Cell banks and clinical laboratories freeze cells, serum and reagents in small single-use vials, keep them in the vapour above liquid nitrogen, and later thaw and share them out. They need a sterile 2 mL screw-cap vial that stands by itself on the bench and can be opened with one gloved hand while a rack holds it. Staff read the fill by eye and draw the sample by pipette, down to the last drop. No sample may lodge where the pipette cannot reach it. Samples may contain DMSO; the outside is wiped with ethanol. The vial is sterilised by radiation and may also be autoclaved with its cap loosened.

The maker is a clean-room plastics moulder. Its tools fill through cold sprues that must be trimmed off, and hold a diameter to ±0.05 mm at best.

| Need | Target or limit |
|---|---|
| Volume | 10 million a year |
| Cost, capped, before packing | 10 US cents at most |
| Free room above 2 mL | at least 10%, for freezing |
| Storage standard | body to 12.4 mm, cap and anything above the body to 13.5 mm, capped height 48 to 49 mm; box 50 mm high inside |
| Bench rack | 12.5 mm well; eight-sided socket for a foot up to 10.7 mm across flats, 5 mm deep |
| Optional code insert, snapped in from below | cup 9.1 mm across, 1.9 mm high, 0.2 mm floor |
| Pipette tip | 8 mm at its widest |
| Empty mass | 2.7 g at most |
| Temperature | -196 to +121 °C |
| Tightness | 95 kPa difference, for air transport |
| Opening | 3 turns and 300 N mm at most |
| Capping machine | closes at up to 300 N mm |
| Fill reading | within 5%, from 0.5 to at least 1.5 mL |
| Standing, empty and capped | stable on an 8 degree slope |

# The design

**What the brief loads and what it squeezes**

The pressure load is small. At 95 kPa over the 9.45 mm sealing diameter, the cap is pushed up by 0.095 × π × 4.72² = 6.7 N. The closing torque of 300 N mm loads the threads far more. The hard part is the radial space: within 13.5 mm I need a cap wall, two threads, a neck wall and a mouth that passes an 8 mm pipette tip. The seal must also survive cooling by more than 200 °C.

**One resin for both pieces**

Polystyrene softens below 121 °C and DMSO attacks polycarbonate. Medical polypropylene (PP) bears both the autoclave and the chemicals, and it is cheap. It must be a cryogenic, radiation-stable grade. The tube is left uncoloured so that the liquid shows; the cap is red.

A rubber gasket would be the usual seal. It adds a third piece and an assembly step to a ten-cent product, and rubber stiffens and shrinks differently from PP in the cold. I make the cap and tube of the same PP and let them seal on each other, so both shrink alike. There are no bought parts.

**A thread that fits the radial space**

A thread inside the mouth would hold sample between its turns, so the thread goes outside the neck. A full metric profile at 2 mm pitch is about 1.23 mm deep. From an 11.7 mm crest its root would be 9.25 mm. With 0.6 mm of wall inside that, the bore would be 8.05 mm at the neck and, with its draft, too narrow for the 8 mm pipette tip lower down. I use a stub trapezoid with 15 degree flanks instead: neck root 10.75 and crest 11.7 mm, cap crest 11.0 and root 11.9 mm. The flanks overlap by 0.35 mm a side. The neck wall keeps at least 0.65 mm behind the thread, and the cap keeps 0.59 mm between thread root and grip flute.

The thread is 5 mm long. At 1 mm pitch that would take five turns to open; at 2 mm it takes 2.5. The lead angle is atan(2 / (π × 11.35)) = 3.2 degrees, well under the friction angle of about 11 degrees, so the cap does not unwind.

If all 300 N mm went into thread and rim, at a friction of 0.2, the pull would be about 300 / (5.68 × 0.263 + 5.05 × 0.2) = 120 N. Over 2.5 turns of overlap (π × 11.35 × 0.35 × 2.5 = 31 mm²) that is 4 MPa on the flanks.

**Two seals, and a stop that lets them seat**

The first seal is a hollow plug under the cap's roof. Its seat bears in the bore 3 mm below the rim and is 0.15 mm larger than the bore there. With both diameters at their ±0.05 mm limits, 0.05 mm of press remains. A seat close to the roof would be too stiff to give, so it sits near the plug's free end. Above it the plug is relieved to 9.25 mm at the root, which leaves about 0.1 mm a side for the rim to spring inward. A 10 degree lead brings the plug's tip below the 9.5 mm mouth, so it centres itself.

The second seal is a pair of crush rings, 10.9 mm across, on the band below the rim. The cap's smooth bore, tapered 2 degrees, wedges over them, 0.08 mm tight at the upper ring. At the tolerance limits this fit can be 0.02 mm loose, so the rings cannot be the only seal. Nor can they grow much: they pass inside the cap's 11.0 mm thread crests with only 0.05 mm a side.

The tube's rim lands on the root of the groove between plug and wall. That is the stop. The cap's edge is then still 1.0 mm above the flange, so the flange cannot hold the rim off its seat. The flange, 13.4 mm across, keeps fingers off the thread.

**A well that empties and a foot that stands**

On a flat floor as wide as the bore, a 1 mm layer would hold about 61 µL. I use an 80 degree cone with a 1.5 mm tip radius, where the last 1 mm holds about 4 µL. A cone cannot stand, so a skirt surrounds it, 10.6 mm across its eight flats, with a lead-in at the foot to find the rack's socket. The well's underside stays 1.4 mm above the bench.

The skirt is hollow, with a 9.2 mm bore. Four beads, 0.15 mm high, hold the code insert up against four webs. From bead to web there is about 1.95 mm for the 1.9 mm cup.

**Barrel, capacity and marks**

The barrel is 12.0 mm under the flange and 11.7 mm at the skirt. Its wall is about 1.4 mm. Going out to the permitted 12.4 mm would add roughly 0.28 g, use up the mass allowance and leave only 0.05 mm a side in the rack's well, for no extra capacity.

The bore tapers from 9.5 to 8.8 mm. Two millilitres reach 36.3 mm above the bench, and the plug's tip is at 43.6 mm, so about 0.50 mL stays free. The 2 mL level falls above the flange's underside at 34.6 mm, so it cannot be marked on the barrel. The highest and longest mark is 1.8 mL, at 33.4 mm. Six marks from 0.5 mL up are worked out from the tapered bore and cone. They are grooves 0.08 mm deep that come out of the mould, so they need no printing.

**Moulding ten million pairs**

Both pieces are injection moulded. The tube needs a long polished core, two side splits, a short core for the skirt and a closed stripper ring round the band, so that no split line crosses the crush rings. The rings stand only 0.09 mm proud and strip out of it. The bore has 0.5 degrees of draft.

The tube's gate is on the axis, under the well. A 1.2 mm drill trims the sprue and leaves a 0.36 mm deep dimple in the 1.1 mm wall, clear of the standing face. This trimming probably costs more than the moulding; a valve gate would remove it.

The cap has a fluted cavity, a threaded core that unscrews and a pin inside the plug. The 40 flutes run along the pull and keep the cap from turning with the core. The pin draws first, so the plug can flex inward by the 3.6% that its seat needs to strip.

**Assembly**

Mould both pieces, let them settle for a day, and gauge bore, plug, crush rings and smooth bore. Stand the tube in a keyed nest, bring the cap down the axis and screw it to a set torque. The station rejects any pair that reaches 300 N mm before the rim lands. Leak test, bag and irradiate.

**Check against the brief**

- Volume: served by two moulded pieces and one screwing step, but not shown; cavities and cycle times are to be worked out.
- Cost: not costed. One resin, no gasket and moulded marks serve it; the drilled gate works against it. Trimming must be priced in, and the gate changed if the pair passes 10 cents.
- Free room: met, 0.50 mL or 25% against 10%.
- Storage standard: met. The body is 12.0 mm. Cap and flange are 13.4 mm, so that the largest is 13.4 + 0.05 = 13.45 mm; drawn at the 13.5 mm limit, they would pass it by 0.05 mm. The height is 48.5 mm. At 49.0 mm an untrimmed gate pip on the cap, estimated at 0.1 mm, would exceed the height limit, though the box would still close. With the barrel 0.5 mm shorter than that, 48.5 + 0.1 = 48.6 mm, which leaves 0.4 mm for a taller pip and the spread in moulded length, for about 0.03 mL less free room.
- Rack: met. The barrel is 12.0 mm in the 12.5 mm well. The shoulder above the flats widens to 10.7 mm only at 5.1 mm up, clear of the 5 mm socket. At the socket's mouth the flats measure 10.59 mm, so that the largest still enters: 10.59 + 0.05 = 10.64 mm against the 10.7 mm limit. A skirt 0.1 mm larger could reach 10.74 mm and jam. At about 11.3 mm across its rounded corners the foot cannot turn there; opening with one gloved hand is to be tried.
- Code insert: fits as drawn, with about 0.05 mm of height to spare, but missed at the tolerance limits: at the webs the 9.15 mm bore can shrink to 9.10 mm, which leaves the 9.1 mm cup no play. The bore must be widened, and the beads made to stand out further and sit lower, as the well's tip leaves the cup hardly any room to rise; snap force to be tested.
- Pipette: the tip's width is met, 8.8 mm at the foot of the bore. The need that no sample lodge out of reach is missed. Drops can cling inside the hollow plug and leave with the cap, out of the pipette's reach; how much is lost is to be tested. A solid plug could not flex to seal, so the buyer must say whether spinning the vial down before opening will do.
- Mass: met, 2.4 g against 2.7 g.
- Temperature: to be tested on the chosen grade.
- Tightness: the thinnest neck wall sees 0.095 × 4.75 / 0.6 = 0.75 MPa from the pressure. The plug's press, up to 0.25 / 9.45 = 2.6% shared between plug and neck, strains it more and is to be worked out. Leakage is to be tested, after ageing and cold cycles, because PP seals relax in storage.
- Turns: met, 2.5 against 3.
- Opening torque: estimated at 185 N mm when freshly closed at 200 N mm, to be tested. Closing harder raises it, so the set torque must be chosen to suit. It is missed at the tolerance extremes: where both seals are at their tightest the rim wedges above 300 N mm, and the capping station rejects those pairs. This stays open: the share rejected is to be worked out, and the gauged pieces must be sorted so that such pairs do not meet.
- Closing at 300 N mm: about 4 MPa on the flanks with threads at nominal size; the corner of the cap's groove is the place to watch, to be tested.
- Fill reading: the marks' places meet it. Bore tolerance gives about 1% and the rounded corners 0.3% at 0.5 mL. Reading by eye is to be tested, since 5% of 0.5 mL is only 0.4 mm of level.
- Standing: met. The foot reaches 5.0 mm from the axis and the centre of mass is about 27.5 mm up, so it tips at about 10 degrees, against 8.

design.py (build123d, millimetres) builds the pieces and their assembly, and ends with product, the parts list, where each made piece names the folder of its shop programs. Its other words: bodies: what moves as one, the first standing still; joints: a tree, each at 0 in the pose drawn; holds_by: the pair that keeps a setting, or hand, or load; stops: copies that meet at the end of a range; order: each copy with the way it comes from, and how far; show: about six seconds of the product at work; comes_out: pulls right out; tube: a soft hose that may be pinched shut; yearly: how many are made in a year; spec: the ratings, loads, sizes and flows of such a product; lead: screwed in along its way; tolerances: datums, sizes and fits that matter, by piece.

FILE: design.py
"""Freestanding 2 mL cryovial: a polypropylene tube with an outside thread, and a screw cap that seals by a plug and on crush rings."""
from math import pi, radians, sin, tan

from build123d import *


HEIGHT = 48.5  # cryovial standard: 48 to 49 high, body to 12.4, cap to 13.5
DRAFT = 0.5
ROOT_R = 0.25  # inside corners
LEAD_H, LEAD_ANGLE = 0.5, 30  # lead-in at the skirt's foot and in the cap's mouth

# Cap
CAP_H, CAP_D, CAP_TOP_D, CAP_EDGE_R = 11.8, 13.4, 13.2, 0.3
CAP_ROOF, GROOVE_R, CAP_MOUTH_D = 1.2, 0.2, 12.0
FLUTES, FLUTE_R, FLUTE_DEPTH, FLUTE_START = 40, 0.45, 0.1, 0.6
CAP_Z = HEIGHT - CAP_H
CAP_DEPTH = CAP_H - CAP_ROOF

# Closure thread, the maker's own: right hand, one start, a stub trapezoid far shallower than a metric thread.
# The splits form the neck's and an unscrewing core the cap's; both are drawn plain at THREAD_D.
PITCH, TURNS = 2.0, 2.5
THREAD_D, FLANK_ANGLE = 11.8, 15
NECK_D, NECK_CREST_D = 10.75, 11.7  # root and crests on the neck
CAP_ROOT_D, CAP_CREST_D = 11.9, 11.0  # root and crests in the cap: the flanks overlap 0.35 a side
THREAD_START, THREAD_SPARE = 2.0, 0.3  # above the cap's edge; the cap's thread runs on past the neck's
THREAD_L = TURNS * PITCH
THREAD_Z = CAP_Z + THREAD_START
CAP_THREAD_END = THREAD_START + THREAD_L + THREAD_SPARE

# Tube: its rim lands in the cap's groove before the cap's edge reaches the flange
RIM_Z = CAP_Z + CAP_DEPTH
RIM_D, MOUTH_D, RIM_R = 10.7, 9.5, 0.1
BAND_H = 2.6  # the plain band under the rim, and the cap's smooth bore round it
FLANGE_D, FLANGE_H, FLANGE_GAP, FLANGE_EDGE_R = 13.4, 1.1, 1.0, 0.15
BARREL_D, BARREL_FOOT_D = 12.0, 11.7
FLANGE_Z = CAP_Z - FLANGE_GAP - FLANGE_H
BAND_Z = RIM_Z - BAND_H

# Conical well with a round tip
WELL_Z, WELL_HALF_ANGLE, WELL_TIP_R, WELL_WALL = 6.9, 40, 1.5, 1.1
WELL_BLEND_R = 1.5
DIMPLE_D, DIMPLE_ANGLE = 1.2, 118  # recess for the gate, under the tip
WELL_R = MOUTH_D / 2 - (RIM_Z - WELL_Z) * tan(radians(DRAFT))
WELL_DEPTH = WELL_R / tan(radians(WELL_HALF_ANGLE))
WELL_CENTRE_Z = WELL_Z - WELL_DEPTH + WELL_TIP_R / sin(radians(WELL_HALF_ANGLE))
TIP_Z = WELL_CENTRE_Z - WELL_TIP_R - WELL_WALL

# Skirt: its flats key into the bench rack; an optional code insert, a cup round the well, snaps between its beads and webs
SKIRT_H, FLATS, SKIRT_AF, SKIRT_CORNER_R, SKIRT_TURN = 5.6, 8, 10.6, 0.8, 45
SHOULDER_H = 0.6  # the barrel runs into the flats at 45 degrees
SKIRT_BORE_D = 9.2
SKIRT_BORE_H = 4.6
BEADS, BEAD_Z, BEAD_R, BEAD_H, BEAD_ARC = 4, 0.9, 0.3, 0.15, 24
WEB_Z, WEB_W = 3.1, 0.5

# Graduation, starting on the tube's +x side; the last and longest mark is the fill line
MARKS_ML = (0.5, 0.75, 1.0, 1.25, 1.5, 1.8)
MARK_R, MARK_DEPTH, MARK_ARC, FILL_ARC = 0.25, 0.08, 20, 35
VIAL_TURN = -39

# First seal: the plug's seat bears in the bore, clear of the stiff roof, so that plug and neck both give
SEAL_DROP = 3.0  # under the rim
SEAL_R = MOUTH_D / 2 - SEAL_DROP * tan(radians(DRAFT))
PLUG_PRESS = 0.15  # on the diameter
PLUG_SEAT_ANGLE, PLUG_SEAT_L, PLUG_LEAD_ANGLE, PLUG_LEAD_L = 2, 0.2, 10, 0.5
PLUG_ROOT_D = 9.25  # relieved above the seat, so that the rim can spring inward
PLUG_BORE_D, PLUG_TIP_R = 8.1, 0.1
PLUG_L = SEAL_DROP + PLUG_SEAT_L + PLUG_LEAD_L

# Second seal: the cap's smooth bore wedges over two crush rings, which pass inside its thread's crests
RING_D, RING_R, RING_DROPS = 10.9, 0.3, (0.5, 1.2)  # crest, section and places under the rim
RING_PRESS, CAP_BORE_ANGLE = 0.08, 2  # on the diameter, at the upper ring
SEAL_BAND = [-0.05, 0.05]  # tolerance on each of the four sealing diameters


def lean(length, angle=DRAFT):
    return length * tan(radians(angle))


def level(ml):
    """Height of that much liquid in the conical well and the tapered bore."""
    in_bore = 1000 * ml - pi * WELL_R**2 * WELL_DEPTH / 3
    radius = (WELL_R**3 + 3 * in_bore * lean(1) / pi) ** (1 / 3)
    return WELL_Z + (radius - WELL_R) / lean(1)


def barrel_radius(z):
    return (BARREL_FOOT_D + (BARREL_D - BARREL_FOOT_D) * (z - SKIRT_H) / (FLANGE_Z - SKIRT_H)) / 2


def corners(sketch, *points):
    return [sketch.vertices().sort_by_distance(point)[0] for point in points]


def make_tube():
    flange_top = FLANGE_Z + FLANGE_H
    shoulder_z = SKIRT_H - SHOULDER_H
    run_out = (THREAD_D - NECK_D) / 2
    under_thread, over_thread = (NECK_D / 2, THREAD_Z - run_out), (NECK_D / 2, THREAD_Z + THREAD_L + run_out)
    cone_slope = 90 - WELL_HALF_ANGLE
    with BuildPart() as tube:
        # shoulder, barrel, flange, neck, thread, band and crush rings
        with BuildSketch(Plane.XZ) as outside:
            Polygon((0, shoulder_z), (BARREL_FOOT_D / 2 - SHOULDER_H, shoulder_z), (BARREL_FOOT_D / 2, SKIRT_H),
                    (BARREL_D / 2, FLANGE_Z), (FLANGE_D / 2, FLANGE_Z), (FLANGE_D / 2, flange_top), (NECK_D / 2, flange_top),
                    under_thread, (THREAD_D / 2, THREAD_Z), (THREAD_D / 2, THREAD_Z + THREAD_L), over_thread,
                    (NECK_D / 2, BAND_Z), (RIM_D / 2, RIM_Z), (0, RIM_Z), align=None)
            fillet(corners(outside, (FLANGE_D / 2, FLANGE_Z), (FLANGE_D / 2, flange_top)), FLANGE_EDGE_R)
            fillet(corners(outside, (BARREL_D / 2, FLANGE_Z), (NECK_D / 2, flange_top), under_thread, over_thread), ROOT_R)
            with Locations([(RING_D / 2 - RING_R, RIM_Z - drop) for drop in RING_DROPS]):
                Circle(RING_R)
        revolve(axis=Axis.Z)
        # eight-sided skirt and its lead-in
        with BuildSketch(Plane.XY.offset(SKIRT_H)) as skirt:
            RegularPolygon(SKIRT_AF / 2, FLATS, major_radius=False, rotation=SKIRT_TURN)
            fillet(skirt.vertices(), SKIRT_CORNER_R)
        extrude(amount=LEAD_H - SKIRT_H, taper=DRAFT)
        extrude(tube.faces().sort_by(Axis.Z)[0], amount=LEAD_H, taper=LEAD_ANGLE)
        # hollow of the skirt, round the outside of the well
        with BuildSketch(Plane.XZ) as hollow:
            with BuildLine():
                tip = CenterArc((0, WELL_CENTRE_Z), WELL_TIP_R + WELL_WALL, -90, cone_slope)
                cone = PolarLine(tip @ 1, SKIRT_BORE_H - (tip @ 1).Y, cone_slope, length_mode=LengthMode.VERTICAL)
                Polyline(cone @ 1, (SKIRT_BORE_D / 2 - lean(SKIRT_BORE_H), SKIRT_BORE_H), (SKIRT_BORE_D / 2, 0), (0, 0), tip @ 0)
            make_face()
            fillet(hollow.vertices().group_by(Axis.Y)[-1], ROOT_R)
        revolve(axis=Axis.Z, mode=Mode.SUBTRACT)
        # gate dimple
        with Locations((0, 0, TIP_Z)):
            Cone(DIMPLE_D / 2, 0, lean(DIMPLE_D / 2, 90 - DIMPLE_ANGLE / 2), align=(Align.CENTER, Align.CENTER, Align.MIN), mode=Mode.SUBTRACT)
        # webs from the well to the skirt, midway between the beads
        with BuildSketch(Plane.XY.offset(WEB_Z)):
            with PolarLocations(0, BEADS // 2, SKIRT_TURN + 180 / BEADS, 180):
                Rectangle((SKIRT_BORE_D + SKIRT_AF) / 2, WEB_W)
        extrude(amount=SKIRT_H - WEB_Z)
        # snap beads
        for k in range(BEADS):
            with BuildSketch(Plane.XZ.rotated((0, 0, SKIRT_TURN + k * 360 / BEADS - BEAD_ARC / 2))):
                with Locations((SKIRT_BORE_D / 2 - BEAD_H + BEAD_R, BEAD_Z)):
                    Circle(BEAD_R)
            revolve(axis=Axis.Z, revolution_arc=BEAD_ARC)
        # well and bore
        with BuildSketch(Plane.XZ) as bore:
            with BuildLine():
                tip = CenterArc((0, WELL_CENTRE_Z), WELL_TIP_R, -90, cone_slope)
                Polyline(tip @ 1, (WELL_R, WELL_Z), (MOUTH_D / 2, RIM_Z), (0, RIM_Z), tip @ 0)
            make_face()
            fillet(corners(bore, (WELL_R, WELL_Z)), WELL_BLEND_R)
        revolve(axis=Axis.Z, mode=Mode.SUBTRACT)
        fillet(tube.faces().sort_by(Axis.Z)[-1].edges(), RIM_R)
        # graduation: shallow grooves with a round floor
        for ml in MARKS_ML:
            with BuildSketch(Plane.XZ):
                with Locations((barrel_radius(level(ml)) - MARK_DEPTH + MARK_R, level(ml))):
                    Circle(MARK_R)
            revolve(axis=Axis.Z, revolution_arc=FILL_ARC if ml == MARKS_ML[-1] else MARK_ARC, mode=Mode.SUBTRACT)
    return tube.part


def make_cap():
    groove_r = (RING_D - RING_PRESS) / 2 - lean(RING_DROPS[0], CAP_BORE_ANGLE)
    seat = (SEAL_R + PLUG_PRESS / 2, CAP_DEPTH - SEAL_DROP)
    lead = (seat[0] - lean(PLUG_SEAT_L, PLUG_SEAT_ANGLE), seat[1] - PLUG_SEAT_L)
    tip = (lead[0] - lean(PLUG_LEAD_L, PLUG_LEAD_ANGLE), CAP_DEPTH - PLUG_L)
    with BuildPart() as cap:
        # wall, roof, plug, groove, smooth bore, thread and mouth
        with BuildSketch(Plane.XZ) as section:
            Polygon((CAP_MOUTH_D / 2 + lean(LEAD_H, LEAD_ANGLE), 0), (CAP_D / 2, 0), (CAP_TOP_D / 2, CAP_H), (0, CAP_H), (0, CAP_DEPTH),
                    (PLUG_BORE_D / 2 - lean(PLUG_L), CAP_DEPTH), (PLUG_BORE_D / 2, tip[1]), tip, lead, seat, (PLUG_ROOT_D / 2, CAP_DEPTH),
                    (groove_r, CAP_DEPTH), (groove_r + lean(BAND_H, CAP_BORE_ANGLE), CAP_DEPTH - BAND_H),
                    (THREAD_D / 2, CAP_THREAD_END), (THREAD_D / 2, THREAD_START), (CAP_MOUTH_D / 2, LEAD_H), align=None)
            fillet(corners(section, (CAP_TOP_D / 2, CAP_H)), CAP_EDGE_R)
            fillet(corners(section, (PLUG_BORE_D / 2, CAP_DEPTH), (THREAD_D / 2, CAP_THREAD_END)), ROOT_R)
            fillet(corners(section, (PLUG_ROOT_D / 2, CAP_DEPTH), (groove_r, CAP_DEPTH)), GROOVE_R)
            fillet(corners(section, tip), PLUG_TIP_R)
        revolve(axis=Axis.Z)
        # grip flutes: they follow the wall's taper and run out round above a plain band
        wall = Plane((CAP_D / 2 - FLUTE_DEPTH + FLUTE_R, 0, 0), x_dir=(0, 1, 0), z_dir=(CAP_TOP_D - CAP_D, 0, 2 * CAP_H))
        with BuildPart(mode=Mode.PRIVATE) as flute:
            with BuildSketch(Plane.XZ):
                with Locations((0, FLUTE_START + CAP_H / 2)):
                    SlotOverall(CAP_H, 2 * FLUTE_R, rotation=90)
                split(bisect_by=Plane.YZ)
            revolve(axis=Axis.Z)
        with PolarLocations(0, FLUTES):
            add(wall * flute.part, mode=Mode.SUBTRACT)
    return cap.part


if __name__ == "__main__":
    assembly = Compound(children=[
        Location((0, 0, 0), (0, 0, VIAL_TURN)) * make_tube(),  # Tube-1
        Location((0, 0, CAP_Z), (0, 0, VIAL_TURN)) * make_cap(),  # Cap-1
    ])

OPEN = 360 * TURNS  # the two threads have left each other
CAP_LIFT = CAP_DEPTH - THREAD_L  # from there until the cap clears the rim
CAP_GRIP = [(CAP_D + CAP_TOP_D) / 4, 0, CAP_Z + CAP_H / 2]
SEAL = ["Cap-1", "Tube-1"]
# Drag of plug and rings, degrees against N mm, when freshly closed; in storage they relax, and opening falls to about half
DRAG = [[10, 155], [90, 125], [270, 85], [540, 25], [600, 2], [OPEN, 1]]
THREAD = {"d": THREAD_D, "pitch": PITCH, "form": "stub trapezoid", "flank_angle": FLANK_ANGLE}

product = {
    "name": "Freestanding screw-cap cryovial, 2 mL",
    "yearly": 10_000_000,
    "pieces": {
        "Tube": {"folder": "tube", "material": "PP medical", "finish": "clear",
                 "threads": [{**THREAD, "male": True, "root_d": NECK_D, "crest_d": NECK_CREST_D,
                              "from": [0, 0, THREAD_Z], "to": [0, 0, THREAD_Z + THREAD_L]}]},
        "Cap": {"folder": "cap", "material": "PP medical", "finish": "#d13237 plastic",
                "threads": [{**THREAD, "male": False, "root_d": CAP_ROOT_D, "crest_d": CAP_CREST_D,
                             "from": [0, 0, THREAD_START], "to": [0, 0, CAP_THREAD_END]}]},
    },
    "tolerances": {  # the tube's bore and crush rings; the cap's plug and smooth bore
        "Tube": {"features": [{"at": [0, 0, RIM_Z - SEAL_DROP], "size": SEAL_BAND},
                              {"at": [RING_D / 2, 0, RIM_Z - RING_DROPS[0]], "size": SEAL_BAND}]},
        "Cap": {"features": [{"at": [SEAL_R + PLUG_PRESS / 2, 0, CAP_DEPTH - SEAL_DROP], "size": SEAL_BAND},
                             {"at": [(RING_D - RING_PRESS) / 2, 0, CAP_DEPTH - RING_DROPS[0]], "size": SEAL_BAND}]},
    },
    "bodies": {"tube": ["Tube-1"], "cap": ["Cap-1"]},
    "joints": [{"name": "cap", "type": "screw", "on": "tube", "moves": "cap", "at": [0, 0, CAP_Z], "axis": [0, 0, 1],
                "pitch": PITCH, "range": [0, OPEN], "comes_out": True, "holds_by": SEAL}],
    "stops": [{"joint": "cap", "at": 0, "between": SEAL}],
    "order": [{"put": ["Tube-1"]}, {"put": ["Cap-1"], "from": [0, 0, 1], "travel": CAP_H, "lead": PITCH, "at": [0, 0, CAP_Z]}],
    "show": [{"move": {"cap": OPEN}, "seconds": 3}, {"move": {"cap": 0}, "seconds": 3}],
    "spec": {
        "size": [CAP_D, CAP_D, HEIGHT], "grams": 2.4,
        "mates": [["Tube-1", "cryovial"]],
        # It is autoclaved with the cap loosened, and stored in the vapour above liquid nitrogen.
        "wetted": ["Tube-1", "Cap-1"], "meets": ["water", "DMSO", "ethanol", "autoclave"], "range_c": [-196, 121], "bar": 0.95,
        "loads": [{"in": "Tube-1", "bar": 0.95}, {"joint": "cap", "newton_metres": 0.3}],
        "acts": [
            {"act": "tube from hole", "mate": "cryovial hole", "from": 0, "to": 30, "grip": "Cap-1", "at": CAP_GRIP,
             "by": ["the filled vial's weight"], "curve": [[0, 0.04], [30, 0.04]], "source": "worked"},
            {"act": "seat the skirt in the rack", "mate": "keyed cryovial rack", "from": SKIRT_H - SHOULDER_H, "to": 0, "grip": "Cap-1", "at": CAP_GRIP,
             "by": ["flats sliding into the rack's socket"], "curve": [[SKIRT_H - SHOULDER_H, 0.5], [4, 0.1], [0.1, 0.1], [0, 2]], "source": "estimated"},
            {"act": "screw cap open", "joint": "cap", "from": 0, "to": OPEN, "grip": "Cap-1", "at": CAP_GRIP, "hold": "Tube-1",
             "by": [SEAL], "curve": [[0, 0], [3, 185], *DRAG], "source": "worked"},
            {"act": "lift the loose cap off", "mate": "cryovial neck", "from": 0, "to": CAP_LIFT, "grip": "Cap-1", "at": CAP_GRIP,
             "hold": "Tube-1", "by": ["the cap's weight"], "curve": [[0, 0.005], [CAP_LIFT, 0.005]], "source": "worked"},
            {"act": "set the cap on the neck", "mate": "cryovial neck", "from": CAP_LIFT, "to": 0, "grip": "Cap-1", "at": CAP_GRIP,
             "hold": "Tube-1", "by": ["the threads meeting"], "curve": [[CAP_LIFT, 0], [0.1, 0], [0, 2]], "source": "estimated"},
            {"act": "screw cap close", "joint": "cap", "from": OPEN, "to": 0, "grip": "Cap-1", "at": CAP_GRIP, "hold": "Tube-1",
             "by": [SEAL], "curve": [*DRAG[::-1], [0, 200]], "source": "worked"},
            {"act": "tube into hole", "mate": "cryovial hole", "from": 30, "to": 0, "grip": "Cap-1", "at": CAP_GRIP,
             "by": ["the filled vial's weight"], "curve": [[30, -0.04], [0.2, -0.04], [0, 1]], "source": "worked"},
        ],
    },
}
